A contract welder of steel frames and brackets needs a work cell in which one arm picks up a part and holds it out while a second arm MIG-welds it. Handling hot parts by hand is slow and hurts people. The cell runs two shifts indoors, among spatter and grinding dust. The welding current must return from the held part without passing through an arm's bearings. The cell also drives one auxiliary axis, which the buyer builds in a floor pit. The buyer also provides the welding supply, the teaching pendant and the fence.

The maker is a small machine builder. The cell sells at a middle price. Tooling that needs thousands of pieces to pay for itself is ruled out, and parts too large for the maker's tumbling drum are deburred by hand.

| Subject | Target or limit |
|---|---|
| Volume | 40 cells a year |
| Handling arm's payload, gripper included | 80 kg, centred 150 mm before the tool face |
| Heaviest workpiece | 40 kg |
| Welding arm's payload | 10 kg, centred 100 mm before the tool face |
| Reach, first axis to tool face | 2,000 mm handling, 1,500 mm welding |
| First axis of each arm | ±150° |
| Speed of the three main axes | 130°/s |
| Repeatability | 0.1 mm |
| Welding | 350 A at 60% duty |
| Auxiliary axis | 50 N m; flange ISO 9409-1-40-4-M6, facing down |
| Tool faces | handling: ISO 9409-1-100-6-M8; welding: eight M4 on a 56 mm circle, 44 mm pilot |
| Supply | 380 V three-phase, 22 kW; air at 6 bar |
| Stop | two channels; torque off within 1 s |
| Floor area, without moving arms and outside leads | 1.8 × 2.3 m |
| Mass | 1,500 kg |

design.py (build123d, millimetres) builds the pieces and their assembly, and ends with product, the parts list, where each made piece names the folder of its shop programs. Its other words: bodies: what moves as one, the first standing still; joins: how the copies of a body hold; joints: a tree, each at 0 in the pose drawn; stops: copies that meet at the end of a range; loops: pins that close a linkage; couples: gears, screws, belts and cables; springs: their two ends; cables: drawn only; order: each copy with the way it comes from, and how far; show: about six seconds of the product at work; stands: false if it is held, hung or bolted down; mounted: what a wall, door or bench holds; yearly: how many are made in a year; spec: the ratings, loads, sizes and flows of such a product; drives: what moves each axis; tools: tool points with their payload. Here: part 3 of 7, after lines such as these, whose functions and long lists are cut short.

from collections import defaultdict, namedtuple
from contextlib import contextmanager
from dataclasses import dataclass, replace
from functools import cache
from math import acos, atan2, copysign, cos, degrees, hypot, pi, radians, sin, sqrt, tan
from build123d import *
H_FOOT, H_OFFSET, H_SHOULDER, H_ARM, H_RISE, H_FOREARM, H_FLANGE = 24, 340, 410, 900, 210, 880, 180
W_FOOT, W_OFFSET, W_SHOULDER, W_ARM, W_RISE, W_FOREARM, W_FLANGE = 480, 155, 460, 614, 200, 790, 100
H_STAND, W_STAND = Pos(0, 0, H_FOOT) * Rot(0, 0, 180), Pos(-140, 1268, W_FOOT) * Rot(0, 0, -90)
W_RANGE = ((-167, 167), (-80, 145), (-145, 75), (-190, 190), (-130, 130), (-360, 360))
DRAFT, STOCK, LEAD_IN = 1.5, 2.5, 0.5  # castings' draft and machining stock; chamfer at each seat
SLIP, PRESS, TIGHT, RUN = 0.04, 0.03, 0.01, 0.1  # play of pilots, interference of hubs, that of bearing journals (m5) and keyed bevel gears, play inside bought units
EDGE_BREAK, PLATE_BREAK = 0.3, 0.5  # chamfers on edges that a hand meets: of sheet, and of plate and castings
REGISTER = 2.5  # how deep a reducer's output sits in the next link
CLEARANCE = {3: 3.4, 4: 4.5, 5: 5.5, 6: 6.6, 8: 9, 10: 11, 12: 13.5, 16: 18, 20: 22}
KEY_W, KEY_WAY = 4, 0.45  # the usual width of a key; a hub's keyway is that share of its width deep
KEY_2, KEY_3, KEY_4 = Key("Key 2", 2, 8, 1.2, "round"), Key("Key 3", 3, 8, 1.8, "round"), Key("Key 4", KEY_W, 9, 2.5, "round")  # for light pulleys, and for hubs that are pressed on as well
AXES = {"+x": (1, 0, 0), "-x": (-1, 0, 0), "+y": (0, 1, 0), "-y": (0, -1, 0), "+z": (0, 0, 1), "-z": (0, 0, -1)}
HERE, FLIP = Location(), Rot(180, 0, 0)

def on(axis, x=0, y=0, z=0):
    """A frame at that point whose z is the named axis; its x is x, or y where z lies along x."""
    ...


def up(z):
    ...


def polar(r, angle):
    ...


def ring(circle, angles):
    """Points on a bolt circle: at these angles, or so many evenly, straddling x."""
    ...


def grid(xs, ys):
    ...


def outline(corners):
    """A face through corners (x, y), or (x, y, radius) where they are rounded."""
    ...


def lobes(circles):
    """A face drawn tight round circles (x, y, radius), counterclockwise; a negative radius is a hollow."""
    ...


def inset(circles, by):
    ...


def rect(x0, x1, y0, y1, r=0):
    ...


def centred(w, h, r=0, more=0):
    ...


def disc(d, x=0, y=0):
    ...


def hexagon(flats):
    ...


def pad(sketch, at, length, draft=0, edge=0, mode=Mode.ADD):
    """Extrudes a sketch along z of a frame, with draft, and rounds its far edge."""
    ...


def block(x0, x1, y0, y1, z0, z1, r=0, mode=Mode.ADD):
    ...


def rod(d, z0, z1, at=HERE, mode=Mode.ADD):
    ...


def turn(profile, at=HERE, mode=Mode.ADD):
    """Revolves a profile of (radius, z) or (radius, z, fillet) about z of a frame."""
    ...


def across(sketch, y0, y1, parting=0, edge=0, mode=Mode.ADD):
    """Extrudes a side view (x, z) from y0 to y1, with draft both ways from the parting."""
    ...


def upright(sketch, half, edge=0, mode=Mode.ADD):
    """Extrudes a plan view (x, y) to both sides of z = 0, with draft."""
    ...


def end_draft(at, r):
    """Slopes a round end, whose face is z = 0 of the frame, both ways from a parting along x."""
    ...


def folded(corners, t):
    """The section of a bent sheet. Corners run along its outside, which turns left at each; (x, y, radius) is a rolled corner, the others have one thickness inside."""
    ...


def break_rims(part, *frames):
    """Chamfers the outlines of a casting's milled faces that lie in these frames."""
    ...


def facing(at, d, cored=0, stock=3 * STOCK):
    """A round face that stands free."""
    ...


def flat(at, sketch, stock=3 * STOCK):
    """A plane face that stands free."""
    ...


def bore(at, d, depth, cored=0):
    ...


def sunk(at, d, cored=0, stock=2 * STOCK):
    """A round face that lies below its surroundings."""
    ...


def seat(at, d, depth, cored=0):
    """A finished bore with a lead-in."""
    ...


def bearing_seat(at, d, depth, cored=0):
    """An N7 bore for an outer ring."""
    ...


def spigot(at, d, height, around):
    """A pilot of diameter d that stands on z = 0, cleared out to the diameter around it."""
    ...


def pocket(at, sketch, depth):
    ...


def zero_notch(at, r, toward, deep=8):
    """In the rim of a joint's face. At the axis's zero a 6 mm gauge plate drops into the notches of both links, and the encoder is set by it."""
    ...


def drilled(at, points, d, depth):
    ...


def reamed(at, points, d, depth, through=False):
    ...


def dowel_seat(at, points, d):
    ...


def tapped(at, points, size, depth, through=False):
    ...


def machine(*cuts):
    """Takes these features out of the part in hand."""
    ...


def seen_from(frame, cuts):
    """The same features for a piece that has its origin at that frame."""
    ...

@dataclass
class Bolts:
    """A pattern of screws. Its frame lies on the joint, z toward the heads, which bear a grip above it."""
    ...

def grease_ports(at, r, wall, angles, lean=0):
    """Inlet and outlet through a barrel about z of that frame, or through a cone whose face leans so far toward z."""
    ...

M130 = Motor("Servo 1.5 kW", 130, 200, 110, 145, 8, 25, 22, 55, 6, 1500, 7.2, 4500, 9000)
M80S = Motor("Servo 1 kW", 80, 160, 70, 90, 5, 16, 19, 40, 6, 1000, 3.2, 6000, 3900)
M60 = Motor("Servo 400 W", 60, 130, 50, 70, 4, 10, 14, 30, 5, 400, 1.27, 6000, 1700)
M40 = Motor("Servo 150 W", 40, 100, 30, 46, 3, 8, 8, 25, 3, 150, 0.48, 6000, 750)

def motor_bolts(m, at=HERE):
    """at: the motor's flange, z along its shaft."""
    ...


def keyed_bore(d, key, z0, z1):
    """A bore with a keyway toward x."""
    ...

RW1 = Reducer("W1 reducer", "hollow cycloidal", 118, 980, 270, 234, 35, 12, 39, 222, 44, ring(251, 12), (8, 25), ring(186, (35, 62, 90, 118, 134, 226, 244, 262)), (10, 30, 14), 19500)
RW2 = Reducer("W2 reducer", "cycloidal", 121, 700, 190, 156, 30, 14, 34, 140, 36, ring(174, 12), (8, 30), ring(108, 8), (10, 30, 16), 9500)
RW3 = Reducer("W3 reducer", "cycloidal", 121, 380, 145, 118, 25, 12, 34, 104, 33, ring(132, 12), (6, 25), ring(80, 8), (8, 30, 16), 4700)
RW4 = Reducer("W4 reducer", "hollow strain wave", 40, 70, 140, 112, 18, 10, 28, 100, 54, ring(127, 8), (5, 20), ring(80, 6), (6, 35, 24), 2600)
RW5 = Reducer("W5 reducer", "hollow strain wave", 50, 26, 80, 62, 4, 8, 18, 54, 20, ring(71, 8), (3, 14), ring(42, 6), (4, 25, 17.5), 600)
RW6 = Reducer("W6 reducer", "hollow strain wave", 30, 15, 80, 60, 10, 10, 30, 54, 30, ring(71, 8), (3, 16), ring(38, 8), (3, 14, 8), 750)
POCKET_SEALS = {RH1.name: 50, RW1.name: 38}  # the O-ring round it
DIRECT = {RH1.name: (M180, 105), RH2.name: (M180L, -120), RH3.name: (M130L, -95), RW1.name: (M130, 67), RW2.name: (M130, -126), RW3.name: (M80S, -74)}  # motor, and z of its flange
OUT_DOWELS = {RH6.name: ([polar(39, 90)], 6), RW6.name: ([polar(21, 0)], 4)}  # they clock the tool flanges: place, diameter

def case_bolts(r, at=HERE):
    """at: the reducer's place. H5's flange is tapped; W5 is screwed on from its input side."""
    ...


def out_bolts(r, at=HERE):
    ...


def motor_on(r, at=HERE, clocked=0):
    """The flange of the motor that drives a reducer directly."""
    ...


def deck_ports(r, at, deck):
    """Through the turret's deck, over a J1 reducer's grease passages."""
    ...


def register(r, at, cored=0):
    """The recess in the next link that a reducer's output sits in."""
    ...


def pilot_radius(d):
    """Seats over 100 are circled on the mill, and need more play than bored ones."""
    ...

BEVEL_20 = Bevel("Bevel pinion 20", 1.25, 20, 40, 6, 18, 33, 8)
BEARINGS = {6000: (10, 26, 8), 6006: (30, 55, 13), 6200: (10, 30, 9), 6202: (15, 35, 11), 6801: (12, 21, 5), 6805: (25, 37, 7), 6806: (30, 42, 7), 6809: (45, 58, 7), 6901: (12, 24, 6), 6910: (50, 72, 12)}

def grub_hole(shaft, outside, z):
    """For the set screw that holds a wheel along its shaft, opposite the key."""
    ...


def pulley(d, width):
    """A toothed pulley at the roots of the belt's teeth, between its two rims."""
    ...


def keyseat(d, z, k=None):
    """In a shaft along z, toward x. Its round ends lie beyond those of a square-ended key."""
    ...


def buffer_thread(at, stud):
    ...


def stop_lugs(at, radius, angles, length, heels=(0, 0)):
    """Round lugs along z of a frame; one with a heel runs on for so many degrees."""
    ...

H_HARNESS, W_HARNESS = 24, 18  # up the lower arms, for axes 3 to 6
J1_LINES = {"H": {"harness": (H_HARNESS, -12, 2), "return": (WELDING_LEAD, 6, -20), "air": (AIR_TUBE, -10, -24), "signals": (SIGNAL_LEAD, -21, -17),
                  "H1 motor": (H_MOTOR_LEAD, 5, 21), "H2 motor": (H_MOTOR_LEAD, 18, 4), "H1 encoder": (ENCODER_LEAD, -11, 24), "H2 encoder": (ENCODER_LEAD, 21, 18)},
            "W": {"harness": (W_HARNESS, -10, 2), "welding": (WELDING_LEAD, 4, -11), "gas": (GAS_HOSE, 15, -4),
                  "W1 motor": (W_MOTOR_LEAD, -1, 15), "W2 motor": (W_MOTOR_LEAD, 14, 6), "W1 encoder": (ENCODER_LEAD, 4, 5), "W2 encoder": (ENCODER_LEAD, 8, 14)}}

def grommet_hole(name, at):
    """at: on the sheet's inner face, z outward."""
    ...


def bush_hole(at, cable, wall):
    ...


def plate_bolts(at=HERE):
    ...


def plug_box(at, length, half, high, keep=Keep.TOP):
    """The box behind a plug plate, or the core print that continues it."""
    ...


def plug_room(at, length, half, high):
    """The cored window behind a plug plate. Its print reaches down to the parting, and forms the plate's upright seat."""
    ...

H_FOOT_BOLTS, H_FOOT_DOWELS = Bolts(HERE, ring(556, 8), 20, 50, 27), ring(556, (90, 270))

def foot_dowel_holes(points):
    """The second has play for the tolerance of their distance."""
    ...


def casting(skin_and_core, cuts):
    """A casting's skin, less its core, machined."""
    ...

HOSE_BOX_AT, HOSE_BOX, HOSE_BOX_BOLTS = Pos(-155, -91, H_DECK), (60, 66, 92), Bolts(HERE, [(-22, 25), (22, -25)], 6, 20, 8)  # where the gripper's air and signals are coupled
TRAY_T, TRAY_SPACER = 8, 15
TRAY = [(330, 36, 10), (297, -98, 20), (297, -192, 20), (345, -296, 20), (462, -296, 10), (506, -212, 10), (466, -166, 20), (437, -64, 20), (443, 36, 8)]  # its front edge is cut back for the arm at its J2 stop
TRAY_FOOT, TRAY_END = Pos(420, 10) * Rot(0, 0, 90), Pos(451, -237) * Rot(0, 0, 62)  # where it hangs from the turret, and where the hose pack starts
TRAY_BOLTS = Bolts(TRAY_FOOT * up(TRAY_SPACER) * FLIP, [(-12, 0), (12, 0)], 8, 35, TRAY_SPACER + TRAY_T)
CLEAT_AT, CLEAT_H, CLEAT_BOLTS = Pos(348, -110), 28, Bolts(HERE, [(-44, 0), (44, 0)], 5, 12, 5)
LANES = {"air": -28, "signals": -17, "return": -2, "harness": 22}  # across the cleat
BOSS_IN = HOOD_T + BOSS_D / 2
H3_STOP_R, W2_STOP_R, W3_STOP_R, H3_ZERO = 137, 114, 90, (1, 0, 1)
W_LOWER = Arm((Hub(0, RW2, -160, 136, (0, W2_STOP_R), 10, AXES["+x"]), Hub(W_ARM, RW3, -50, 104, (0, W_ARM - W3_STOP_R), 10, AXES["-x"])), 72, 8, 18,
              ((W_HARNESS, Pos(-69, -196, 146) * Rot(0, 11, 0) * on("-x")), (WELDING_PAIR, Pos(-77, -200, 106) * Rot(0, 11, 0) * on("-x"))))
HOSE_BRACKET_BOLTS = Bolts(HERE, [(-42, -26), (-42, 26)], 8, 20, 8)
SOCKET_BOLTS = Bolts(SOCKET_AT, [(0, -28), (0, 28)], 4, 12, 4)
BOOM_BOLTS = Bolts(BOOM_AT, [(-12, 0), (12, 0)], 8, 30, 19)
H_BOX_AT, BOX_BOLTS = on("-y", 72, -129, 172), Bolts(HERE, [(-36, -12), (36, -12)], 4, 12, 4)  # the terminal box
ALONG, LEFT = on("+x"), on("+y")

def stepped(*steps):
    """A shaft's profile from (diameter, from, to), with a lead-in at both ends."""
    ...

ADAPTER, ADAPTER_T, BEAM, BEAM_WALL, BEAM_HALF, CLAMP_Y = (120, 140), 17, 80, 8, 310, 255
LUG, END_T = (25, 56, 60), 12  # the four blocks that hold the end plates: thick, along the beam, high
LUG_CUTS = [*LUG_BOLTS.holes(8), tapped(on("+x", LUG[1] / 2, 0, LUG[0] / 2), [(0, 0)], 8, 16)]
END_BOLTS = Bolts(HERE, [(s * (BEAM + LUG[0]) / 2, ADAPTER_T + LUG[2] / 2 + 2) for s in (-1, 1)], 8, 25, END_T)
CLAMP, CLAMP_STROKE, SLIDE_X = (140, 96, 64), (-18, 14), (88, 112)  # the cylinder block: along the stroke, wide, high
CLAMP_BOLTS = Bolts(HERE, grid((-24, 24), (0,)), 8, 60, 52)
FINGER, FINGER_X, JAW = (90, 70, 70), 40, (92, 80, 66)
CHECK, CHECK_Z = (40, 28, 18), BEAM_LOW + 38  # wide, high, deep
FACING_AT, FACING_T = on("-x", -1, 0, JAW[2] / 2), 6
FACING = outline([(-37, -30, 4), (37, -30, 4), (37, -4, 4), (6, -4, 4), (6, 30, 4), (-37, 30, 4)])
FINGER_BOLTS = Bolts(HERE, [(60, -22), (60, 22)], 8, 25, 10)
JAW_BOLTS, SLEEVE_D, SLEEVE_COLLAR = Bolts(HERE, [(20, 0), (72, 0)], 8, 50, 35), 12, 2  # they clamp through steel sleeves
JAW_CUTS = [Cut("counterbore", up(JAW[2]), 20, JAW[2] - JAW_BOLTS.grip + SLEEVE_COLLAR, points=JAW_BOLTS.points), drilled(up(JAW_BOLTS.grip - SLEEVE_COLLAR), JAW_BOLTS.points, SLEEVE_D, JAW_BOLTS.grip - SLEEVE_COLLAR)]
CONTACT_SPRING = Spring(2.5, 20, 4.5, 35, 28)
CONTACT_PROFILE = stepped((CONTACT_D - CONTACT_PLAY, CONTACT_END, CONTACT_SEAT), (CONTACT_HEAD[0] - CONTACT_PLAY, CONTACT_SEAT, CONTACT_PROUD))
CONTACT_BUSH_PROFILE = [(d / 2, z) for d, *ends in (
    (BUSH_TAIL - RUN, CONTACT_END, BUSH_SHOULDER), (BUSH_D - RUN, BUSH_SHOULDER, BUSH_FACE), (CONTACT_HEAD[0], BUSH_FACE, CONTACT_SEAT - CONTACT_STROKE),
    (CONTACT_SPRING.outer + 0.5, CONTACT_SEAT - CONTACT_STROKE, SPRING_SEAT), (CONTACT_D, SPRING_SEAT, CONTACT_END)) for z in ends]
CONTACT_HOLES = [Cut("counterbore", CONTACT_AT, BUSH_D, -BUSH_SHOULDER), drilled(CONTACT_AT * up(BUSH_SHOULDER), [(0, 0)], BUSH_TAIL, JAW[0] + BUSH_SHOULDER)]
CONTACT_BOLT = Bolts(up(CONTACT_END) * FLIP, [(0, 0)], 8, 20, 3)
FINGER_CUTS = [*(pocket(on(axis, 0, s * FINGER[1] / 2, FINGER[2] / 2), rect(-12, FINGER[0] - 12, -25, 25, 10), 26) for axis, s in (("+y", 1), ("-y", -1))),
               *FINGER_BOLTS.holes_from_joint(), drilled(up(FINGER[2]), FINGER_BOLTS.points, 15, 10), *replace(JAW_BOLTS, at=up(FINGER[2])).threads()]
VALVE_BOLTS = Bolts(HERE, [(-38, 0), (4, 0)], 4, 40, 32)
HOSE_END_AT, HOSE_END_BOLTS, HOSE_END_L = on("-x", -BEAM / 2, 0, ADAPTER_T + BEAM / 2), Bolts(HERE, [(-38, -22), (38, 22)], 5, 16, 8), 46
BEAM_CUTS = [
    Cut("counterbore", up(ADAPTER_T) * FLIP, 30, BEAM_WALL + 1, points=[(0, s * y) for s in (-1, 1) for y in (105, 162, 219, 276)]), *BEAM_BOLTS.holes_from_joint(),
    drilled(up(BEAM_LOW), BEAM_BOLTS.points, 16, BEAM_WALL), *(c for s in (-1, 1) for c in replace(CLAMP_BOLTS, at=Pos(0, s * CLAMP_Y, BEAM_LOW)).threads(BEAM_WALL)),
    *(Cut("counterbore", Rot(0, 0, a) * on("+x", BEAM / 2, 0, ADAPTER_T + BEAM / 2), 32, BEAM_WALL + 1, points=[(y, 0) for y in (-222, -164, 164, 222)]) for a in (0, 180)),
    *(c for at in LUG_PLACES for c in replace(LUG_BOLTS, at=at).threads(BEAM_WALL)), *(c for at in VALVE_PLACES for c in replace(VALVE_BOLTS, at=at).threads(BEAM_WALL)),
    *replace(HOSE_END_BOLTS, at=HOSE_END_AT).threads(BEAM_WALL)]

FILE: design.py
def box_tube(w, h, wall, at, length, rolled=True):
    pad(rect(-w / 2, w / 2, -h / 2, h / 2, 2 * wall * rolled), at, length)
    pad(rect(wall - w / 2, w / 2 - wall, wall - h / 2, h / 2 - wall, wall * rolled), at, length, mode=Mode.SUBTRACT)


def make_gripper_beam():
    with BuildPart() as beam:
        box_tube(BEAM, BEAM, BEAM_WALL, on("+y", 0, -BEAM_HALF, ADAPTER_T + BEAM / 2), 2 * BEAM_HALF, rolled=False)
        machine(*BEAM_CUTS)
    return beam.part


@cache
def make_gripper_lug():
    with BuildPart() as lug:
        block(-LUG[1] / 2, LUG[1] / 2, -LUG[2] / 2, LUG[2] / 2, 0, LUG[0])
        machine(*LUG_CUTS)
    return lug.part


@cache
def make_gripper_end_plate():
    with BuildPart() as plate:
        pad(outline([(-78, ADAPTER_T - 2, 6), (78, ADAPTER_T - 2, 6), (102, 70, 12), (84, 172, 8), (-84, 172, 8), (-102, 70, 12)]), HERE, END_T)
        pad(disc(30, 0, 48), HERE, END_T, mode=Mode.SUBTRACT)
        machine(*END_BOLTS.holes())
    return plate.part


@cache
def make_gripper_finger():
    with BuildPart() as finger:
        block(0, FINGER[0], -FINGER[1] / 2, FINGER[1] / 2, 0, FINGER[2])
        machine(*FINGER_CUTS)
    return finger.part


@cache
def make_jaw_block(contact=False):
    with BuildPart() as jaw:
        block(FACING_T / 2 - 1, JAW[0] - 1, -JAW[1] / 2, JAW[1] / 2, 0, JAW[2])
        machine(pocket(FACING_AT * up(-FACING_T / 2), FACING, FACING_T / 2), *JAW_CUTS, *CONTACT_HOLES * contact)
    return jaw.part


@cache
def make_jaw_facing():
    with BuildPart() as facing:
        pad(FACING, up(-FACING_T), FACING_T)
    return facing.part


@cache
def make_work_contact():
    with BuildPart() as contact:
        turn(CONTACT_PROFILE)
        machine(*CONTACT_BOLT.threads())
    return contact.part


@cache
def make_contact_bush():
    with BuildPart() as bush:
        turn(CONTACT_BUSH_PROFILE)
    return bush.part


@cache
def make_contact_spring():
    return make_ring(CONTACT_SPRING.outer - 2 * CONTACT_SPRING.wire, CONTACT_SPRING.outer, CONTACT_SPRING.fitted)


@cache
def make_welding_lug():
    with BuildPart() as lug:
        pad(lobes([(0, 0, 11), (0, 20, 6)]), HERE, CONTACT_BOLT.grip)
        rod(15, 16, 40, on("+y", z=8))
        rod(8.4, 0, CONTACT_BOLT.grip, mode=Mode.SUBTRACT)
    return lug.part


@cache
def make_jaw_sleeve():
    with BuildPart() as sleeve:
        rod(SLEEVE_D, 0, JAW_BOLTS.grip)
        rod(18, JAW_BOLTS.grip - SLEEVE_COLLAR, JAW_BOLTS.grip)
        rod(8.4, 0, JAW_BOLTS.grip, mode=Mode.SUBTRACT)
    return sleeve.part


# The clamp is a bought wide-opening air gripper: a block with two 40 mm bores, and two slides, each on its piston rod and a guide rod.
PISTON_AT, GUIDE_AT, PISTON_X = on("+x", 0, 26, 24), on("+x", 0, -34, 54), (-6, 10)
SENSOR_THREAD = tapped(up(CLAMP[2]), [(0, 0)], 8, 13)
PLUNGER, PLUNGER_STROKE = (60, 128), 52  # the part pushes the sensor's sprung plunger back, as far as the root of the jaws


@cache
def make_clamp_cylinder():
    with BuildPart() as body:
        block(-CLAMP[0] / 2, CLAMP[0] / 2, -CLAMP[1] / 2, CLAMP[1] / 2, 0, CLAMP[2], 3)
        for half in (HERE, Rot(0, 0, 180)):
            rod(40 + RUN, PISTON_X[0] + CLAMP_STROKE[0] - 1, PISTON_X[1] + CLAMP_STROKE[1], half * PISTON_AT, Mode.SUBTRACT)
            rod(20 + RUN, 0, CLAMP[0] / 2, half * PISTON_AT, Mode.SUBTRACT)
            rod(12 + RUN, -60, CLAMP[0] / 2, half * GUIDE_AT, Mode.SUBTRACT)
        machine(*CLAMP_BOLTS.holes(CLAMP[2] - CLAMP_BOLTS.grip), SENSOR_THREAD)
    return body.part


FINGER_AT = Pos(FINGER_X, 0, CLAMP[2] + 6)


@cache
def make_clamp_check():
    with BuildPart() as check:
        pad(centred(*CHECK[:2], 4), HERE, CHECK[2], edge=2)
    return check.part


@cache
def make_clamp_slide():
    with BuildPart() as slide:
        block(*SLIDE_X, -46, 46, 4, FINGER_AT.position.Z, 3)
        rod(20, PISTON_X[0], SLIDE_X[0], PISTON_AT)
        rod(40, *PISTON_X, PISTON_AT)
        rod(12, -36, SLIDE_X[0], GUIDE_AT)
        machine(*replace(FINGER_BOLTS, at=FINGER_AT).threads())
    return slide.part


@cache
def make_part_sensor():
    with BuildPart() as sensor:
        rod(8, -10, 0)
        pad(hexagon(22), HERE, 7)
        rod(18, 0, PLUNGER[0] + 4)
        rod(22, PLUNGER[0] + 4, PLUNGER[0] + 10)
    return sensor.part


@cache
def make_sensor_plunger():
    with BuildPart() as plunger:
        block(-16, 16, -22, 22, *PLUNGER, 4)
        rod(18 + RUN, 0, PLUNGER[0] + 4, mode=Mode.SUBTRACT)
        rod(22 + RUN, PLUNGER[0] + 4, PLUNGER[0] + 10 + PLUNGER_STROKE, mode=Mode.SUBTRACT)
    return plunger.part


@cache
def make_solenoid_valve():
    with BuildPart() as valve:
        block(-52, 18, -22, 22, 0, 32, 3)
        block(18, 56, -16, 16, 2, 30, 5)
        for y in (-12, 12):
            rod(12, 32, 40, Pos(-17, y))
        machine(*VALVE_BOLTS.holes())
    return valve.part


@cache
def make_hose_end():
    with BuildPart() as end:
        block(-45, 45, -30, 30, 0, HOSE_END_BOLTS.grip, 6)
        pad(disc(58), HERE, HOSE_END_L, edge=3)
        machine(*HOSE_END_BOLTS.holes())
    return end.part


# ---------------------------------------------------------------- hose pack of H
HOSE_D, HOSE_OFF, BRACKET_T = 48, 58, 8
TRAY_THREADS = [*replace(CLEAT_BOLTS, at=CLEAT_AT).threads(TRAY_T), *replace(HOSE_END_BOLTS, at=TRAY_END).threads(TRAY_T)]
CLAMP_FOOT = Bolts(FLIP, [(-14, 0), (14, 0)], 6, 20, BRACKET_T)
LOW_CLAMP, TOP_CLAMP = Pos(-130, 0, BRACKET_T), Pos(-100, 318, 4)
BOOM, BOOM_WALL, BOOM_L, BOOM_BLOCK = 40, 4, 345, (50, 40, TRAY_SPACER)
RING_POST = Pos(290, 0, BOOM_BLOCK[2] + BOOM)  # on the boom's far end
RING_T, RING_LEAN = 6, 55  # the ring's bracket is bent up so far
RING_BOLTS = Bolts(RING_POST * FLIP, BOOM_BOLTS.points, 8, 35, BOOM_WALL)  # from inside the boom, with nuts on top
RING_AT = RING_POST * up(BOOM_BLOCK[2]) * Pos(40, 0, 0) * Rot(0, -RING_LEAN, 0) * Pos(62, 0, RING_T) * Rot(0, 0, 90)
BOOM_CUTS = [drilled(up(BOOM_BLOCK[2]) * FLIP, BOOM_BOLTS.points, CLEARANCE[8], BOOM_WALL), drilled(up(BOOM_BLOCK[2] + BOOM), BOOM_BOLTS.points, 16, BOOM_WALL),
             *RING_BOLTS.holes_from_joint(), drilled(RING_POST * up(-BOOM) * FLIP, BOOM_BOLTS.points, 16, BOOM_WALL)]


def make_cable_tray():
    with BuildPart() as plate:
        pad(outline(TRAY), up(-TRAY_T), TRAY_T)
        machine(drilled(TRAY_FOOT, TRAY_BOLTS.points, CLEARANCE[TRAY_BOLTS.size], TRAY_T), *TRAY_THREADS)
    return plate.part


def make_cable_cleat():
    with BuildPart() as cleat:
        block(-50, 50, -10, 10, 0, CLEAT_BOLTS.grip, 3)
        pad(rect(-38, 38, 0, CLEAT_H, 3), on("-y", y=10), 20)
        for line, x in LANES.items():
            rod(J1_LINES["H"][line][0], -10, 10, on("+y", x, 0, CLEAT_H / 2), Mode.SUBTRACT)
        machine(*CLEAT_BOLTS.holes())
    return cleat.part


@cache
def make_hose_bracket():
    with BuildPart() as bracket:
        pad(outline([(-20, -46, 10), (-20, 46, 10), (-80, 46, 10), (-158, 22, 10), (-158, -22, 10), (-80, -46, 10)]), HERE, BRACKET_T)
        machine(*HOSE_BRACKET_BOLTS.holes(), *replace(CLAMP_FOOT, at=LOW_CLAMP * FLIP).holes())
    return bracket.part


def make_hose_boom():
    with BuildPart() as boom:
        box_tube(BOOM, BOOM, BOOM_WALL, on("+x", -25, 0, BOOM_BLOCK[2] + BOOM / 2), BOOM_L)
        machine(*BOOM_CUTS)
    return boom.part


BOOM_BLOCK_CUTS = [drilled(up(BOOM_BLOCK[2]), BOOM_BOLTS.points, CLEARANCE[8], BOOM_BLOCK[2])]


@cache
def make_boom_block():
    with BuildPart() as spacer:
        block(-BOOM_BLOCK[0] / 2, BOOM_BLOCK[0] / 2, -BOOM_BLOCK[1] / 2, BOOM_BLOCK[1] / 2, 0, BOOM_BLOCK[2])
        machine(*BOOM_BLOCK_CUTS)
    return spacer.part


def make_ring_bracket():
    frame, (x, z) = RING_POST * up(BOOM_BLOCK[2]), polar(88, RING_LEAN)
    with BuildPart() as bracket:
        pad(folded([(-25, 0), (40, 0), (40 + x, z)], RING_T), on("-y", y=26), 52)
        machine(drilled(up(RING_T), RING_BOLTS.points, CLEARANCE[8], RING_T), *seen_from(frame, replace(CLAMP_FOOT, at=RING_AT * FLIP, grip=RING_T).holes()))
    return bracket.part


@cache
def make_hose_clamp(outside):
    """It stands on z = 0; the hose runs along y."""
    with BuildPart() as clamp:
        block(-24, 24, -13, 13, 0, 32, 4)
        turn([(HOSE_D / 2, -17, 3), (outside / 2, -17, 8), (outside / 2, 17, 8), (HOSE_D / 2, 17, 3)], on("+y", z=HOSE_OFF))
        machine(*replace(CLAMP_FOOT, grip=4).threads())
    return clamp.part


def make_hose_junction():
    with BuildPart() as box:
        pad(centred(*HOSE_BOX[:2], 4), HERE, HOSE_BOX[2], edge=3)
        machine(*HOSE_BOX_BOLTS.holes(HOSE_BOX[2] - HOSE_BOX_BOLTS.grip))
    return box.part


def make_tool_socket():
    with BuildPart() as socket:
        block(-21, 21, -35, 35, 0, 4, 5)
        pad(rect(-20, 20, -22, 22, 4), up(4), 62, edge=3)
        block(-23, 23, -8, 8, 30, 58, 2)  # locking lever
        block(-13, 13, -15, 15, 56, 66, 2, Mode.SUBTRACT)
        machine(*replace(SOCKET_BOLTS, at=HERE).holes())
    return socket.part


# ---------------------------------------------------------------- W base: four 18 mm holes on a 270 square
W_BASE_HALF, W_BASE_R, W_BASE_FOOT = 171, 148, 22
W1_AT, W_PLUG_AT, W_PLUG_BOX = up(275), on("-x", -212, 0, 150) * Rot(0, 0, 180), (95, 270)
W_FOOT_BOLTS = Bolts(HERE, grid((-135, 135), (-135, 135)), 16, 40, 20)
W_FOOT_DOWELS, W1_STOP_R = [(100, 150), (-100, -150)], 152  # J1 stops buffer against buffer
W1_BUFFERS = W1_AT * Pos(-W1_STOP_R, 0), W1_AT * Pos(W1_STOP_R, 0, RW1.height - REGISTER) * FLIP
W_BASE_CUTS = [
    flat(FLIP, rect(-230, 180, -180, 180)), *W_FOOT_BOLTS.holes_from_joint(), *foot_dowel_holes(W_FOOT_DOWELS),
    facing(W1_AT, 2 * W1_STOP_R + 50, 222), seat(W1_AT, RW1.pilot, 20, 228), zero_notch(W1_AT, W_BASE_R, AXES["-y"]), *case_bolts(RW1, W1_AT).threads(), buffer_thread(W1_BUFFERS[0], 16),
    W_FOOT_BOLTS.holes(5)[0], *plate_bolts(W_PLUG_AT).threads()]


def w_base_casting():
    top = W1_AT.position.Z + STOCK
    with BuildPart() as skin:
        pad(rect(-W_BASE_HALF, W_BASE_HALF, -W_BASE_HALF, W_BASE_HALF, 20), up(-STOCK), W_BASE_FOOT + STOCK, DRAFT, 3)
        turn([(0, 10), (W_BASE_R + 7, 10), (W_BASE_R, top), (0, top)])
        plug_box(W_PLUG_AT, 132, *W_PLUG_BOX)
        pad(disc(42), W1_BUFFERS[0] * up(-20), 20 + STOCK, 3)
    with BuildPart() as core:
        turn([(0, -40), (140, -40), (144, -STOCK), (138, 228, 12), (118, 248, 5), (118, 256), (114, 260), (114, top), (110, top + 35), (0, top + 35)])
        block(-198, -100, -78, 78, 20, 236, 10)
        plug_room(W_PLUG_AT, 30, *W_PLUG_BOX)
    return skin.part, core.part


def make_w_base():
    with BuildPart() as base:
        casting(w_base_casting(), W_BASE_CUTS)
        break_rims(base.part, HERE, W1_AT)
    return base.part


# ---------------------------------------------------------------- W turret
W_DECK, W_BARREL_R = 342, 112
W2_AT = on("-y", W_OFFSET, -126, W_SHOULDER)
W1_MOTOR, W2_MOTOR = motor_on(RW1, W1_AT, 270), motor_on(RW2, W2_AT, 195)
W1_PORTS, W2_PORTS = deck_ports(RW1, W1_AT, W_DECK), grease_ports(W2_AT * up(-64), W_BARREL_R - 1, 17, (0, 90))
W_TURRET_CUTS = [
    facing(W1_AT * up(RW1.height - REGISTER) * FLIP, 2 * W1_STOP_R + 50), register(RW1, W1_AT), bore(W1_AT * up(RW1.height) * FLIP, RW1.bore, 36),
    zero_notch(W1_AT * up(RW1.height - REGISTER) * FLIP, 122, AXES["-y"], 10), buffer_thread(W1_BUFFERS[1], 16),
    pocket(up(W_DECK + 8), outline([(-170, -80, 10), (-110, -125, 10), (2, -125, 10), (2, 26, 10), (110, 26, 10), (110, 125, 10), (-110, 125, 10), (-170, 80, 10)]), 8),
    seat(W1_MOTOR * FLIP, M130.pilot, 5), bore(W1_MOTOR * FLIP, POCKET_SEALS[RW1.name] - 2, 29), *out_bolts(RW1, W1_AT).holes(14), *motor_bolts(M130, W1_MOTOR).threads(),
    sunk(W2_AT, RW2.outer + 5, 150), seat(W2_AT, RW2.pilot, 20, 150), *case_bolts(RW2, W2_AT).threads(), zero_notch(W2_AT, W_BARREL_R - 4, AXES["+x"]),
    sunk(W2_MOTOR * FLIP, 170, 104), seat(W2_MOTOR * FLIP, M130.pilot, 14, 104), *motor_bolts(M130, W2_MOTOR).threads()]

def w_turret_casting():
    under = W1_AT.position.Z + RW1.height - REGISTER - STOCK
    with BuildPart() as skin:
        turn([(0, under - 4), (120, under - 4), (122, under + 10), (136, under + 12, 3), (136, W_DECK + 7), (0, W_DECK + 7)])
        end_draft(up(under - 3) * FLIP, 122)
        end_draft(up(W_DECK + 5.5), 136)
        across(rect(-162, -60, under + 8, W_DECK + 4.5, 5), -72, 72)  # seat of the J1 motor
        across(rect(112, W1_STOP_R + 23, under - 1, W_DECK + 12, 4), -21, 21)  # boss of the J1 stop
        turn([(0, -126 - STOCK), (W_BARREL_R - 2, -126 - STOCK), (W_BARREL_R, -126), (W_BARREL_R - 3.5, STOCK, 4), (0, STOCK)], W2_AT)
        across(outline([(20, under + 14, 8), (135, under + 14, 30), (232, 392, 12), (150, 440, 12), (52, 440, 12)]), -96, 0, edge=5)  # web
        stop_lugs(W2_AT * up(-126), W2_STOP_R, [90 - a for a in W_RANGE[1]], 154)
    with BuildPart() as core:
        turn([(0, -165), (50, -165), (52, -126), (52, -114), (58, -110), (58, -104), (97, -102, 8), (96, -40, 10), (81, -28), (81, -20), (75, -14), (75, STOCK), (72, 40), (0, 40)], W2_AT)
    return skin.part, core.part


def make_w_turret():
    with BuildPart() as turret:
        casting(w_turret_casting(), W_TURRET_CUTS + W1_PORTS + W2_PORTS)
    return turret.part


# ---------------------------------------------------------------- W elbow: J3 barrel, neck, J4 housing, and the belt case behind it
W3_AT, W_AXIS = on("-y", y=W_LOWER.hubs[1].y + RW3.height), on("+x", z=W_RISE)
W3_MOTOR, W3_PORTS = motor_on(RW3, W3_AT, 270), grease_ports(W3_AT * up(-36), 79, 18, (180, 270))
W_COLLAR, W_COLLAR_R, W4_FACE, W_BELT_FLOOR, W_ELBOW_BACK, W4_CENTRES, W4_DIP = 235, 79, 210, 102, 68, 114, 22
W4_AT, W4_MOTOR = W_AXIS * up(W4_FACE), on("-x", W_BELT_FLOOR, 0, W_RISE) * Pos(*polar(W4_CENTRES, W4_DIP))
W_BACK_AT, W_BOX_AT = on("-x", W_ELBOW_BACK, 0, W_RISE), on("+y", 172, 50, 91)
W_BOX_PORT = W_BOX_AT * Pos(-12, -7)
W_ELBOW_PORT = W_BOX_PORT * up(-94) * FLIP  # the harness crosses the neck
NECK_SLOPE, NECK_PAD, NECK_COVER = 42, (165, 64), 62  # a cover over the hand hole in the neck's sloping underside
NECK_COVER_AT, NECK_COVER_BOLTS = Pos(NECK_PAD[0], 0, NECK_PAD[1]) * Rot(0, -NECK_SLOPE, 0) * FLIP * up(2), Bolts(HERE, grid((-24, 24), (-24, 24)), 4, 8, 2, True)
NECK_FLAT, NECK_HOLES = flat(NECK_COVER_AT, centred(80, 80, 10)), [drilled(NECK_COVER_AT, [(0, 0)], 36, 22), *replace(NECK_COVER_BOLTS, at=NECK_COVER_AT).threads()]
TENSION_T = 4
PULLEY_5M, PULLEY_3M = {teeth: teeth * 5 / pi for teeth in (24, 48)}, {teeth: teeth * 3 / pi for teeth in (24, 40)}
BELT_COVER_BOLTS = Bolts(W_BACK_AT, [(-36, -60), (36, -60), (134, -22), (134, 100), (96, 100)], 5, 12, 4)
FEEDER_AT, FEEDER = Pos(-48, 14, 120), (164, 112, 96)
FEEDER_BOLTS = Bolts(FEEDER_AT * FLIP, grid((-68, -10), (-20, 40)), 6, 16, 4)
FEEDER_SIDE = on("+y", y=FEEDER[1] / 2 - 25)
FEEDER_DOOR_BOLTS, FEED_ROLL_BOLTS = Bolts(FEEDER_SIDE, [(-70, -50), (73, -50)], 4, 16, 8, lock="nylon patch"), Bolts(FEEDER_SIDE, [(-44, -50), (50, -50)], 4, 16, 8)
FEEDER_THREADS = [*replace(FEEDER_BOLTS, at=FLIP).threads(), *FEEDER_DOOR_BOLTS.threads(), *FEED_ROLL_BOLTS.threads()]


def tension_bolts(m, at=HERE):
    """They hold the plate that carries a belt's motor; at: the motor's flange."""
    return Bolts(at, grid((-0.25 * m.frame, 0.25 * m.frame), (-m.frame / 2 - 11, m.frame / 2 + 11)), 4, 12, TENSION_T)


def motor_window(m, at, depth):
    half = m.frame / 2 + 3
    return pocket(at, rect(-half, half, -half, half, 6), depth)


def tension_plate_cuts(m):
    return motor_bolts(m).threads(TENSION_T)


@cache
def make_tension_plate(m):
    half = m.frame / 2
    with BuildPart() as plate:
        block(-half - 2, half + 2, -half - 18, half + 18, 0, TENSION_T, 6)
        rod(m.pilot + 0.3, 0, TENSION_T, mode=Mode.SUBTRACT)
        for x, y in tension_bolts(m).points:  # slots, to tension the belt
            block(x - 4, x + 4, y - 2.25, y + 2.25, 0, TENSION_T, 2.25, Mode.SUBTRACT)
        machine(*tension_plate_cuts(m))
    return plate.part


W_ELBOW_CUTS = [
    sunk(W3_AT, RW3.outer + 5, 112, 30), seat(W3_AT, RW3.pilot, 18, 112), *case_bolts(RW3, W3_AT).threads(), zero_notch(W3_AT, 78, W_LOWER.hubs[1].zero),
    sunk(W3_MOTOR * FLIP, 108, 64), seat(W3_MOTOR * FLIP, M80S.pilot, 12, 64), *motor_bolts(M80S, W3_MOTOR).threads(),
    pocket(W_BOX_AT * up(STOCK), rect(-51, 60, -38, 24, 10), STOCK), bush_hole(W_BOX_PORT, W_HARNESS, 96), *replace(BOX_BOLTS, at=W_BOX_AT).threads(),
    facing(W_AXIS * up(W_COLLAR), 2 * W_COLLAR_R + 6, 130), bore(W_AXIS * up(W_COLLAR), RW4.outer + 3, 25, 106), seat(W4_AT, RW4.pilot, 20, 106), *case_bolts(RW4, W4_AT).threads(), zero_notch(W_AXIS * up(W_COLLAR), W_COLLAR_R, AXES["-y"]),
    flat(W_BACK_AT, outline([(-64, -76, 10), (164, -76, 10), (164, 114, 10), (12, 114, 10), (12, 92, 10), (-64, 92, 10)])),
    pocket(W_BACK_AT, outline([(x, y, 10) for x, y in ((-48, -52), (42, -52), (146, -9), (146, 94), (28, 94), (28, 52), (-48, 52))]), W_BELT_FLOOR - W_ELBOW_BACK), motor_window(M60, W4_MOTOR, 18),
    *tension_bolts(M60, W4_MOTOR).threads(16), *BELT_COVER_BOLTS.threads()]


def w_elbow_casting():
    motor_side, middle = DIRECT[RW3.name][1], W3_AT.position.Y
    with BuildPart() as belt_case:
        across(rect(W_ELBOW_BACK - 7, W_BELT_FLOOR + 18, 80, 280), -56, 156)
        pad(outline([(-56, -67), (0, -69), (46, -67), (156, -22), (156, 106), (0, 110), (-14, 109), (-14, 66), (-56, 64)]), W_BACK_AT * up(-60), 80, mode=Mode.INTERSECT)
    with BuildPart() as belt_room:
        upper = [(-45, 47, 8), (-45, -48, 8), (0, -50), (40, -48, 8), (143, -6, 8), (143, 86, 8)]
        across(rect(W_ELBOW_BACK - 40, W_ELBOW_BACK - 3, 80, 280), -60, 160)  # its print
        pad(outline([*upper, (31, 89), (0, 90), (0, 49)]), W_BACK_AT * up(-60), 110, mode=Mode.INTERSECT)
        pad(outline([*upper, (31, 89), (31, 49), (0, 49)]), on("-x", W_BELT_FLOOR - STOCK, 0, W_RISE), 50)
    with BuildPart() as neck_room:
        across(outline([(40, -32, 8), (130, 52, 8), (96, 84, 8), (20, 58, 8)]), -4, 37, 8, 3)
        rod(146, -100, 0, W3_AT, Mode.SUBTRACT)  # a wall shuts the grease room of J3 off from it
    with BuildPart() as skin:
        turn([(0, W_ELBOW_BACK + 8), (70, W_ELBOW_BACK + 10), (W_COLLAR_R, W4_FACE - 50), (W_COLLAR_R, W_COLLAR + STOCK), (0, W_COLLAR + STOCK + 2)], W_AXIS)
        add(belt_case.part)
        across(outline([(20, -66, 10), (224, 118, 10), (224, 168, 10), (72, 168, 10), (72, 88, 10), (-20, 62, 10)]), -13, 46, edge=5)  # neck
        across(outline([(112, 22, 10), (220, 120, 10), (220, 176, 10), (90, 176, 10), (74, 84, 10)]), -44, 0, edge=6)
        across(Pos(*NECK_PAD) * Rot(0, 0, NECK_SLOPE) * rect(-35, 35, -3 - STOCK, 9, 2), -34, 34)
        across(outline([(124, 74, 10), (170, 74), (191, 93), (222, 93, 8), (222, 124, 10), (124, 124, 10)]), 0, W_BOX_AT.position.Y + STOCK)
        turn([(0, motor_side - STOCK), (74, motor_side - STOCK, 8), (80, middle), (79, STOCK), (0, STOCK)], W3_AT)
        stop_lugs(W3_AT * up(middle), W3_STOP_R, [a - 90 for a in W_RANGE[2]], 44)
    with BuildPart() as core:
        turn([(0, motor_side - 40), (30, motor_side - 40), (32, motor_side), (32, motor_side + 16), (63, motor_side + 18, 6), (63, -20), (56, middle), (55.5, STOCK), (54, 40), (0, 40)], W3_AT)
        turn([(0, W_ELBOW_BACK), (44, W_ELBOW_BACK), (44, W_BELT_FLOOR + 14), (62, W_BELT_FLOOR + 18, 5), (68, W4_FACE - 26, 5), (53, W4_FACE - 19), (53, W4_FACE + STOCK), (68, W4_FACE + 3), (68, W_COLLAR + 40), (0, W_COLLAR + 42)], W_AXIS)
        across(outline([(114, 38, 8), (200, 116, 8), (170, 160, 8), (130, 160, 8), (112, 96, 8), (84, 88, 8)]), -33, 35, edge=4)
        add([neck_room.part, belt_room.part])
    return skin.part, core.part


def make_terminal_box():
    with BuildPart() as box:
        pad(rect(-48, 48, -34, 34, 4), HERE, 40, edge=3)
        machine(*BOX_BOLTS.holes(36))
    return box.part


def make_w_elbow():
    with BuildPart() as elbow:
        casting(w_elbow_casting(), [*W_ELBOW_CUTS, NECK_FLAT, *NECK_HOLES, *W3_PORTS])
    return elbow.part


def make_w_neck_cover():
    with BuildPart() as cover:
        pad(centred(NECK_COVER, NECK_COVER, 6), HERE, NECK_COVER_BOLTS.grip)
        machine(*NECK_COVER_BOLTS.holes())
    return cover.part


def make_w_feeder_bracket():
    """It closes the belt case, and its shelf carries the wire feeder."""
    shelf = FEEDER_AT.position.Z - 4
    with BuildPart() as bracket:
        pad(folded([(-130, shelf), (W_ELBOW_BACK, shelf), (W_ELBOW_BACK, W_RISE)], 4), on("-y", y=60), 108)
        pad(outline([(-55, -67, 6), (46, -67, 6), (155, -22, 6), (155, 108, 6), (66, 108, 6), (66, 64), (-55, 64, 6)]), W_BACK_AT, 4)
        machine(grommet_hole("Torch grommet", W_BACK_AT), *BELT_COVER_BOLTS.holes(), *FEEDER_BOLTS.holes())
    return bracket.part


def make_wire_feeder():
    length, width, high = FEEDER
    with BuildPart() as feeder:
        block(-length / 2, length / 2, -width / 2, width / 2 - 25, 0, high, 4)
        block(-length / 2, length / 2, 0, width / 2, 0, 8, 4)
        rod(24, length / 2, length / 2 + 4, on("+x", 0, -FEEDER_AT.position.Y, W_RISE - FEEDER_AT.position.Z))  # torch connection
        rod(14, length / 2, length / 2 + 12, on("-x", 0, -FEEDER_AT.position.Y, W_RISE - FEEDER_AT.position.Z))  # inlet for the wire's conduit
        machine(*FEEDER_THREADS)
    return feeder.part


def make_feeder_door():
    length, _, high = FEEDER
    with BuildPart() as door:
        pad(rect(-length / 2, length / 2, -high, -8, 4), FEEDER_SIDE, 28, edge=3)
        pad(rect(-58, 64, -high + 20, -24, 6), FEEDER_SIDE, 28, mode=Mode.SUBTRACT)
        machine(*FEEDER_DOOR_BOLTS.holes(20))
    return door.part


def make_feed_rolls():
    with BuildPart() as rolls:
        pad(rect(-54, 60, -74, -26, 4), FEEDER_SIDE, 8)
        for x, z in grid((-22, 28), (-61.5, -38.5)):
            rod(22, 8, 22, FEEDER_SIDE * Pos(x, z))
        machine(*FEED_ROLL_BOLTS.holes())
    return rolls.part


# ---------------------------------------------------------------- W forearm, about the wrist's centre: a tube, then a fork with both belts in its left cheek
TUBE_BACK, FORK_ROOT, TUBE_R, TUBE_BORE = W_COLLAR + 0.5 - W_FOREARM, -405, 63, 104
W4_OUT = up(W4_FACE - W_FOREARM)
FORK_BOLTS = Bolts(up(FORK_ROOT), ring(115, [a + s for a in (90, 270) for s in (-30, -10, 10, 30)]), 5, 30, 18)
TUBE_FLOOR = TUBE_BACK + REGISTER + RW4.out_screw[2]
W_TUBE_PROFILE = [(25, TUBE_BACK + REGISTER), (50, TUBE_BACK + REGISTER), (50, TUBE_BACK + LEAD_IN), (50 + LEAD_IN, TUBE_BACK), (69, TUBE_BACK), (69, TUBE_BACK + 12), (TUBE_R, TUBE_BACK + 28), (TUBE_R, FORK_ROOT),
                  (TUBE_BORE / 2 + LEAD_IN, FORK_ROOT), (TUBE_BORE / 2, FORK_ROOT - LEAD_IN), (TUBE_BORE / 2, TUBE_FLOOR), (25, TUBE_FLOOR)]
W_TUBE_CUTS = [*out_bolts(RW4, W4_OUT).holes_from_joint(), zero_notch(up(TUBE_BACK) * FLIP, 69, AXES["-x"]), *FORK_BOLTS.threads()]


def make_w_forearm_tube():
    with BuildPart() as tube:
        turn(W_TUBE_PROFILE)
        machine(*W_TUBE_CUTS)
    return tube.part


FORK_GAP, FORK_LEFT, FORK_RIGHT, BELT_FLOOR = 44, 72, -64, 60
CHEEK = [(0, 0, 48), (-335, 30, 30), (-378, 22, 20), (-378, -22, 20), (-335, -30, 30)]
BELT_ROOM = [(0, 0, 34), (-338, 30, 14), (-338, -30, 14)]
SIDE_COVER = [(0, 0, 46), (-335, 30, 28), (-366, 12, 18), (-366, -12, 18), (-335, -30, 28)]
SIDE_COVER_BOLTS = Bolts(HERE, [(x, s * z) for x, z in ((-100, 42.5), (-190, 46), (-335, 51)) for s in (-1, 1)], 4, 16, 8)
W5_AT = on("-y", y=BELT_FLOOR)
W5_MOTOR, W6_MOTOR = on("+y", -318, BELT_FLOOR), on("+y", -234, BELT_FLOOR)
BELT_PLANES, PULLEY_W = (66, 80), 13  # y of the J5 and J6 pulleys
TRUNNION_BEARING = 54
# The torch cable slides through a bush in the fork's root, which leads it under the motors' cover; their leads pass a hole above it, into the cover
GUIDE_BUSH, CABLE_GUIDE_AT, LEAD_HOLE_AT = (22, 25 + 2 * PRESS, 20), on("-x", FORK_ROOT - 3, 0, -37), on("-x", FORK_ROOT - 3, 0, 24)
COWL_T, COWL_LOW, COWL_HIGH, COWL_NOSE = 2, -23, 40, -182
COWL_BOLTS = Bolts(on("-y", y=-FORK_GAP), [(-350, COWL_HIGH - BOSS_IN), (COWL_NOSE - BOSS_IN, 8)], 5, 30, 19)
W_FORK_CUTS = [
    flat(LEFT * up(FORK_LEFT), rect(-402, 52, -64, 64)), pocket(LEFT * up(FORK_LEFT), lobes(BELT_ROOM), FORK_LEFT - BELT_FLOOR), bore(LEFT * up(FORK_LEFT), RW5.outer + 1, FORK_LEFT - BELT_FLOOR + RW5.flange),
    seat(case_bolts(RW5, W5_AT).at, RW5.pilot, 9), *case_bolts(RW5, W5_AT).threads(8), *replace(SIDE_COVER_BOLTS, at=LEFT * up(FORK_LEFT)).threads(),
    *(c for at in (W5_MOTOR, W6_MOTOR) for c in (motor_window(M40, at, 17), *tension_bolts(M40, at).threads())),
    sunk(on("-y", y=FORK_RIGHT + 1), 56, stock=2), bearing_seat(on("-y", y=FORK_RIGHT + 1), 37, -FORK_RIGHT - 1 - TRUNNION_BEARING), bore(on("-y", y=-TRUNNION_BEARING), 33, 11), zero_notch(on("-y", y=FORK_RIGHT), 33, AXES["+x"], -FORK_RIGHT - FORK_GAP + 1),
    facing(ALONG * up(FORK_ROOT - 3) * FLIP, 146), spigot(ALONG * up(FORK_ROOT) * FLIP, 2 * pilot_radius(TUBE_BORE), 3, 146), *replace(FORK_BOLTS, at=ALONG * FORK_BOLTS.at).holes_from_joint(),
    bore(CABLE_GUIDE_AT, GUIDE_BUSH[0] + 1, 42), seat(CABLE_GUIDE_AT, round(GUIDE_BUSH[1]), GUIDE_BUSH[2], GUIDE_BUSH[0] + 1), bore(LEAD_HOLE_AT, 22, 42), *COWL_BOLTS.holes(1),
    *(pocket(Rot(a, 0, 0) * up(70), rect(FORK_ROOT + FORK_BOLTS.grip, -355, -43, 43, 8), 26) for a in (0, 180))]


def w_fork_casting():
    with BuildPart() as skin:
        across(lobes([(0, 0, 34), (-200, 432, -400), (-345, 26, 30), *CHEEK[2:4], (-345, -26, 30), (-200, -432, -400)]), FORK_RIGHT, 0, edge=8)
        across(lobes(CHEEK), 0, FORK_LEFT + STOCK)
        turn([(0, FORK_ROOT - 8), (69, FORK_ROOT - 8), (69, FORK_ROOT + 20, 4), (56, FORK_ROOT + 32), (0, FORK_ROOT + 34)], ALONG)
        end_draft(on("-x", FORK_ROOT - 7) * Rot(0, 0, 90), 69)
        pad(lobes(inset(BELT_ROOM, 3)), LEFT * up(FORK_LEFT + STOCK) * FLIP, FORK_LEFT - BELT_FLOOR, 5, 3, Mode.SUBTRACT)
    with BuildPart() as core:
        across(rect(-371, 85, -95, 95, 12), -FORK_GAP, FORK_GAP, edge=6)
    return skin.part, core.part


def make_w_fork():
    with BuildPart() as fork:
        casting(w_fork_casting(), W_FORK_CUTS)
        break_rims(fork.part, LEFT * up(FORK_LEFT), ALONG * up(FORK_ROOT))
        cheeks = fork.faces().filter_by(Axis.Y).filter_by(lambda face: abs(abs(face.center().Y) - FORK_GAP) < RUN)
        chamfer([e for face in cheeks for e in face.outer_wire().edges().sort_by(Axis.X)[1:]], PLATE_BREAK)  # their inner edges, but for the root
    return fork.part


def make_w_motor_cover():
    """It slides over both wrist motors between the cheeks, and keeps the spatter off them."""
    half, nose_r = FORK_GAP - 1, 22
    with BuildPart() as cover:
        pad(folded([(-348, COWL_LOW), (COWL_NOSE, COWL_LOW, nose_r), (COWL_NOSE, COWL_HIGH, nose_r), (-365, COWL_HIGH)], COWL_T), on("-y", y=half), 2 * half)
    return cover.part


W_SIDE_COVER_CUTS = [flat(FLIP, rect(-390, 50, -62, 62)), *SIDE_COVER_BOLTS.holes(21)]


def w_side_cover_casting():
    with BuildPart() as skin:
        pad(lobes(SIDE_COVER), up(-STOCK), 28 + STOCK, 4, 10)
    with BuildPart() as core:
        pad(lobes(BELT_ROOM), up(-STOCK), 23 + STOCK, 4, 4)
        pad(lobes(BELT_ROOM), up(-STOCK) * FLIP, 15, 5)
    return skin.part, core.part


def make_w_side_cover():
    with BuildPart() as cover:
        casting(w_side_cover_casting(), W_SIDE_COVER_CUTS)
    return cover.part


PULLEY_GRUBS = {"Motor pulley 60": grub_hole(M60.shaft, PULLEY_5M[24], 8), "Motor pulley 40": grub_hole(M40.shaft, 16, 16.5), "W4 pulley": grub_hole(RW4.bore, PULLEY_5M[48], 8),
                "W5 pulley": grub_hole(RW5.bore, PULLEY_3M[40], PULLEY_W / 2), "W6 pulley": grub_hole(10, PULLEY_3M[24], PULLEY_W / 2)}


def make_motor_pulley(m):
    """24 teeth; the small one has a hub as long as its rim, and serves either belt."""
    with BuildPart() as wheel:
        if m is M60:
            pulley(PULLEY_5M[24], 16)
        else:
            pulley(PULLEY_3M[24], PULLEY_W)
            rod(16, PULLEY_W, 2 * PULLEY_W + 1)
        keyed_bore(m.shaft + SLIP, m.key, 0, 30)
        machine(PULLEY_GRUBS[f"Motor pulley {m.frame}"])
    return wheel.part


def make_w4_pulley():
    with BuildPart() as wheel:
        pulley(PULLEY_5M[48], 16)
        keyed_bore(RW4.bore + SLIP, KEY_W, 0, 16)
        machine(PULLEY_GRUBS["W4 pulley"])
    return wheel.part


def make_w5_pulley():
    with BuildPart() as wheel:
        pulley(PULLEY_3M[40], PULLEY_W)
        keyed_bore(RW5.bore + SLIP, KEY_W, 0, PULLEY_W)
        machine(PULLEY_GRUBS["W5 pulley"])
    return wheel.part


def make_w6_pulley():
    with BuildPart() as wheel:
        pulley(PULLEY_3M[24], PULLEY_W)
        keyed_bore(10 + SLIP, KEY_3.w, 0, PULLEY_W)
        machine(PULLEY_GRUBS["W6 pulley"])
    return wheel.part


# ---------------------------------------------------------------- W wrist: hollow, and slotted behind for the torch cable
WRIST_HALF, WRIST_R = 42, 42
W6_AT = ALONG * up(48)
NEEDLES, PINION_BEARING = (10, 14, 10), WRIST_HALF - BEARINGS[6200][2]  # the cross shaft's outer end runs in a needle bearing inside the J5 reducer's input
W_CROSS_SHAFT = stepped((BEVEL_20.bore, 20, PINION_BEARING), (10 + TIGHT, PINION_BEARING, WRIST_HALF), (12, WRIST_HALF, 68), (10, 68, 93)), [keyseat(BEVEL_20.bore, 26), keyseat(10, 86.5)]
W6_PORTS = grease_ports(ALONG * up(30), WRIST_R, 16, (90, 270))  # of the bevel gears' room
TRUNNION_BOLT = Bolts(on("-y", y=-WRIST_HALF + 3), [(0, 0)], 6, 30, 20)
SLOT_HALF, SLOT_FLOOR, LINER_T = 18, 8, 1
LINER_BOLTS = Bolts(on("-x", SLOT_FLOOR), [(0, -31.5), (0, 31.5)], 3, 6, LINER_T, True)
W_WRIST_CUTS = [
    facing(W6_AT, 2 * WRIST_R + 8), seat(W6_AT, RW6.pilot, 11), bore(W6_AT * up(-11), 55, 33), *case_bolts(RW6, W6_AT).threads(), zero_notch(W6_AT, WRIST_R - 0.5, AXES["-y"], 16),  # it serves J5 as well
    flat(LEFT * up(WRIST_HALF), rect(-46, 54, -46, 46)), bearing_seat(LEFT * up(WRIST_HALF), *BEARINGS[6200][1:]), bore(LEFT * up(PINION_BEARING), 28, 23), *out_bolts(RW5, W5_AT).threads(),
    flat(on("-y", y=-WRIST_HALF), rect(-46, 54, -46, 46)), seat(on("-y", y=-WRIST_HALF), 25, 3), *TRUNNION_BOLT.threads(),
    pocket(on("-x", -WRIST_R), rect(-SLOT_HALF, SLOT_HALF, -60, 60, 8), WRIST_R + SLOT_FLOOR)]


def w_wrist_casting():
    with BuildPart() as skin:
        turn([(0, -WRIST_HALF - 4), (40, -WRIST_HALF - 4, 7), (40, WRIST_HALF + 4, 7), (0, WRIST_HALF + 4)], LEFT)
        turn([(0, 4), (37, 5), (WRIST_R - 0.5, 30), (WRIST_R - 0.5, 53), (0, 53)], ALONG)
        for at in (ALONG * up(51.5), LEFT * up(WRIST_HALF + 3.5), on("-y", y=-WRIST_HALF - 3.5)):
            end_draft(at, WRIST_R)
    with BuildPart() as core:
        upright(rect(-70, SLOT_FLOOR - 0.5, STOCK - SLOT_HALF, SLOT_HALF - STOCK), 56)
        turn([(0, 6), (24, 6), (24, 80), (0, 82)], ALONG)
    return skin.part, core.part


def make_w_wrist():
    with BuildPart() as wrist:
        casting(w_wrist_casting(), W_WRIST_CUTS + LINER_BOLTS.threads() + W6_PORTS)
    return wrist.part


def make_w_gear_guard():
    """It lines the slot; bedded on sealant, it shuts the bevel gears' grease room."""
    half = SLOT_HALF - 0.4
    with BuildPart() as guard:
        pad(folded([(-17, -half), (SLOT_FLOOR, -half), (SLOT_FLOOR, half), (-17, half)], LINER_T), up(-36), 72)
        machine(drilled(LINER_BOLTS.at * up(LINER_T), [(0, 0)], SLEEVE_SEAL[0] + 1, LINER_T), *LINER_BOLTS.holes())
    return guard.part


def make_ring(d, outside, width):
    with BuildPart() as plain:
        rod(outside, 0, width)
        rod(d, 0, width, mode=Mode.SUBTRACT)
    return plain.part


SLEEVE_SEAL = (25, 31, 1)  # on the guard, round the turning sleeve of J6
TRUNNION_PROFILE = [(3.3, 0), (12, 0), ((25 + TIGHT) / 2, LEAD_IN), ((25 + TIGHT) / 2, 22), (14, 22), (14, 26), (5.5, 26), (5.5, 20), (3.3, 20)]


def make_w_trunnion():
    with BuildPart() as pin:
        turn(TRUNNION_PROFILE)
    return pin.part


def flange_profile(d, thick, carrier, pilot, deep, hollow):
    """A tool flange: its face is z = 0, with a pilot recess so deep; the reducer's output sits in its back."""
    back, c = -thick - REGISTER, LEAD_IN
    return [(hollow / 2, -thick), (carrier / 2, -thick), (carrier / 2, back + c), (carrier / 2 + c, back), (d / 2 - c, back), (d / 2, back + c), (d / 2, -c), (d / 2 - c, 0), (pilot / 2 + c, 0), (pilot / 2, -c), (pilot / 2, -deep), (hollow / 2, -deep)]


# The flange of its class: eight M4 and a 4 mm dowel on a 56 circle, round a 44 pilot
W_FLANGE_PROFILE = flange_profile(68, 22, RW6.carrier, 44, 14, 24)
W_TOOL_BOLTS, W_TOOL_DOWEL = Bolts(HERE, ring(56, 8), 4, 16, 8), ring(56, (0,))
W_FLANGE_CUTS = [*out_bolts(RW6, up(-22 - RW6.height)).holes_from_joint(), reamed(up(-22) * FLIP, *OUT_DOWELS[RW6.name], 5.5), zero_notch(up(-22 - REGISTER) * FLIP, 34, AXES["-x"]),
                 *W_TOOL_BOLTS.threads(), dowel_seat(HERE, W_TOOL_DOWEL, 4)]


def make_w_tool_flange():
    with BuildPart() as flange:
        turn(W_FLANGE_PROFILE)
        machine(*W_FLANGE_CUTS)
    return flange.part


# The torch, from the flange: collision sensor, holder, swan neck, nozzle
SENSOR_L, HOLDER_END, NECK_D, NECK_R, NECK_BEND, NOZZLE_L = 38, 112, 16, 85, 42, 78
NECK_END = Pos(0, -NECK_R, HOLDER_END + 30) * Rot(NECK_BEND, 0, 0) * Pos(0, NECK_R, 8)


def make_torch_sensor():
    with BuildPart() as sensor:
        turn([(12, -3), (22 - SLIP / 2, -3), (22 - SLIP / 2, 0), (34, 0), (34, 22, 3), (27, 26), (27, SENSOR_L), (12, SENSOR_L)])
        for x, y in W_TOOL_BOLTS.points:  # flutes over the screws, with ribs between them
            pad(rect(28, 36, -4.5, 4.5), Rot(0, 0, degrees(atan2(y, x))) * up(W_TOOL_BOLTS.grip), SENSOR_L, mode=Mode.SUBTRACT)
        machine(*W_TOOL_BOLTS.holes(30), reamed(FLIP, W_TOOL_DOWEL, 4 + SLIP, 6))
    return sensor.part


def make_torch_holder():
    with BuildPart() as holder:
        turn([(0, SENSOR_L), (24, SENSOR_L), (23, 62), (15, 88), (17, 90), (17, 100), (12, HOLDER_END), (0, HOLDER_END)])
    return holder.part


def make_torch_neck():
    with BuildPart() as neck:
        rod(NECK_D, HOLDER_END, HOLDER_END + 30)
        revolve(up(HOLDER_END + 30) * disc(NECK_D), Axis((0, -NECK_R, HOLDER_END + 30), (1, 0, 0)), NECK_BEND)
        rod(NECK_D, -8, 0, NECK_END)
    return neck.part


def make_torch_nozzle():
    with BuildPart() as nozzle:
        turn([(0, 0), (9, 0), (9, 16), (8, 17), (8, NOZZLE_L - 14), (6.5, NOZZLE_L), (5.5, NOZZLE_L), (6.5, 24), (3, 24), (2.5, NOZZLE_L - 2), (0, NOZZLE_L - 2)])
    return nozzle.part


# ---------------------------------------------------------------- plinth of H: a thick floor plate under a folded hood
PLINTH_X, PLINTH_Y, PLINTH_H, PLINTH_T, PLINTH_FLOOR_T = (-460, 520), (-410, 410), 205, 3, 25
PLINTH = [(PLINTH_X[0], PLINTH_Y[1]), (PLINTH_X[0], PLINTH_Y[0]), (PLINTH_X[1], PLINTH_Y[0]), (PLINTH_X[1], 170), (330, PLINTH_Y[1])]  # its corner toward the cabinet is cut off
PLINTH_BOLTS = [Bolts(on(axis, 0, y, H_FOOT / 2), [(x, 0) for x in (-380, 280)], 6, 12, PLINTH_T, True) for axis, y in (("-y", PLINTH_Y[0] + PLINTH_T), ("+y", PLINTH_Y[1] - PLINTH_T))]
PLINTH_ANCHORS = [(-400, 350), (-400, -350), (460, -350), (270, 350)]
PLINTH_FLOOR_HOLES = [drilled(up(PLINTH_FLOOR_T), PLINTH_ANCHORS, 22, PLINTH_FLOOR_T), *(c for b in PLINTH_BOLTS for c in b.threads())]
PLINTH_FLOOR_CUTS = [sunk(H_STAND, 660, 300, PLINTH_FLOOR_T - H_FOOT), *replace(H_FOOT_BOLTS, at=H_STAND).threads(H_FOOT), dowel_seat(H_STAND, H_FOOT_DOWELS, 12)]
ACCESS_D, ACCESS_POINTS = 44, PLINTH_ANCHORS + H_FOOT_BOLTS.points  # capped holes over the anchors and the base's screws, for a socket
PLINTH_PORTS = [on("+y", x, PLINTH_Y[1] - PLINTH_T, 100) for x in (-60, -300)]  # where the cables and the service conduit pass the far wall
HATCH_AT, HATCH = Pos(410, 0, PLINTH_H), (150, 240)  # over the base's plug and cells
HATCH_BOLTS = Bolts(HERE, grid((-60, 60), (-HATCH[1] / 2 - 12, HATCH[1] / 2 + 12)), 4, 8, 2, True)


def make_plinth_floor():
    with BuildPart() as plate:
        pad(outline([(x - copysign(2 * PLINTH_T, x), y - copysign(PLINTH_T, y), 15) for x, y in PLINTH]), HERE, PLINTH_FLOOR_T)
        rod(300, 0, PLINTH_FLOOR_T, mode=Mode.SUBTRACT)
        machine(*PLINTH_FLOOR_CUTS, *PLINTH_FLOOR_HOLES)
    return plate.part
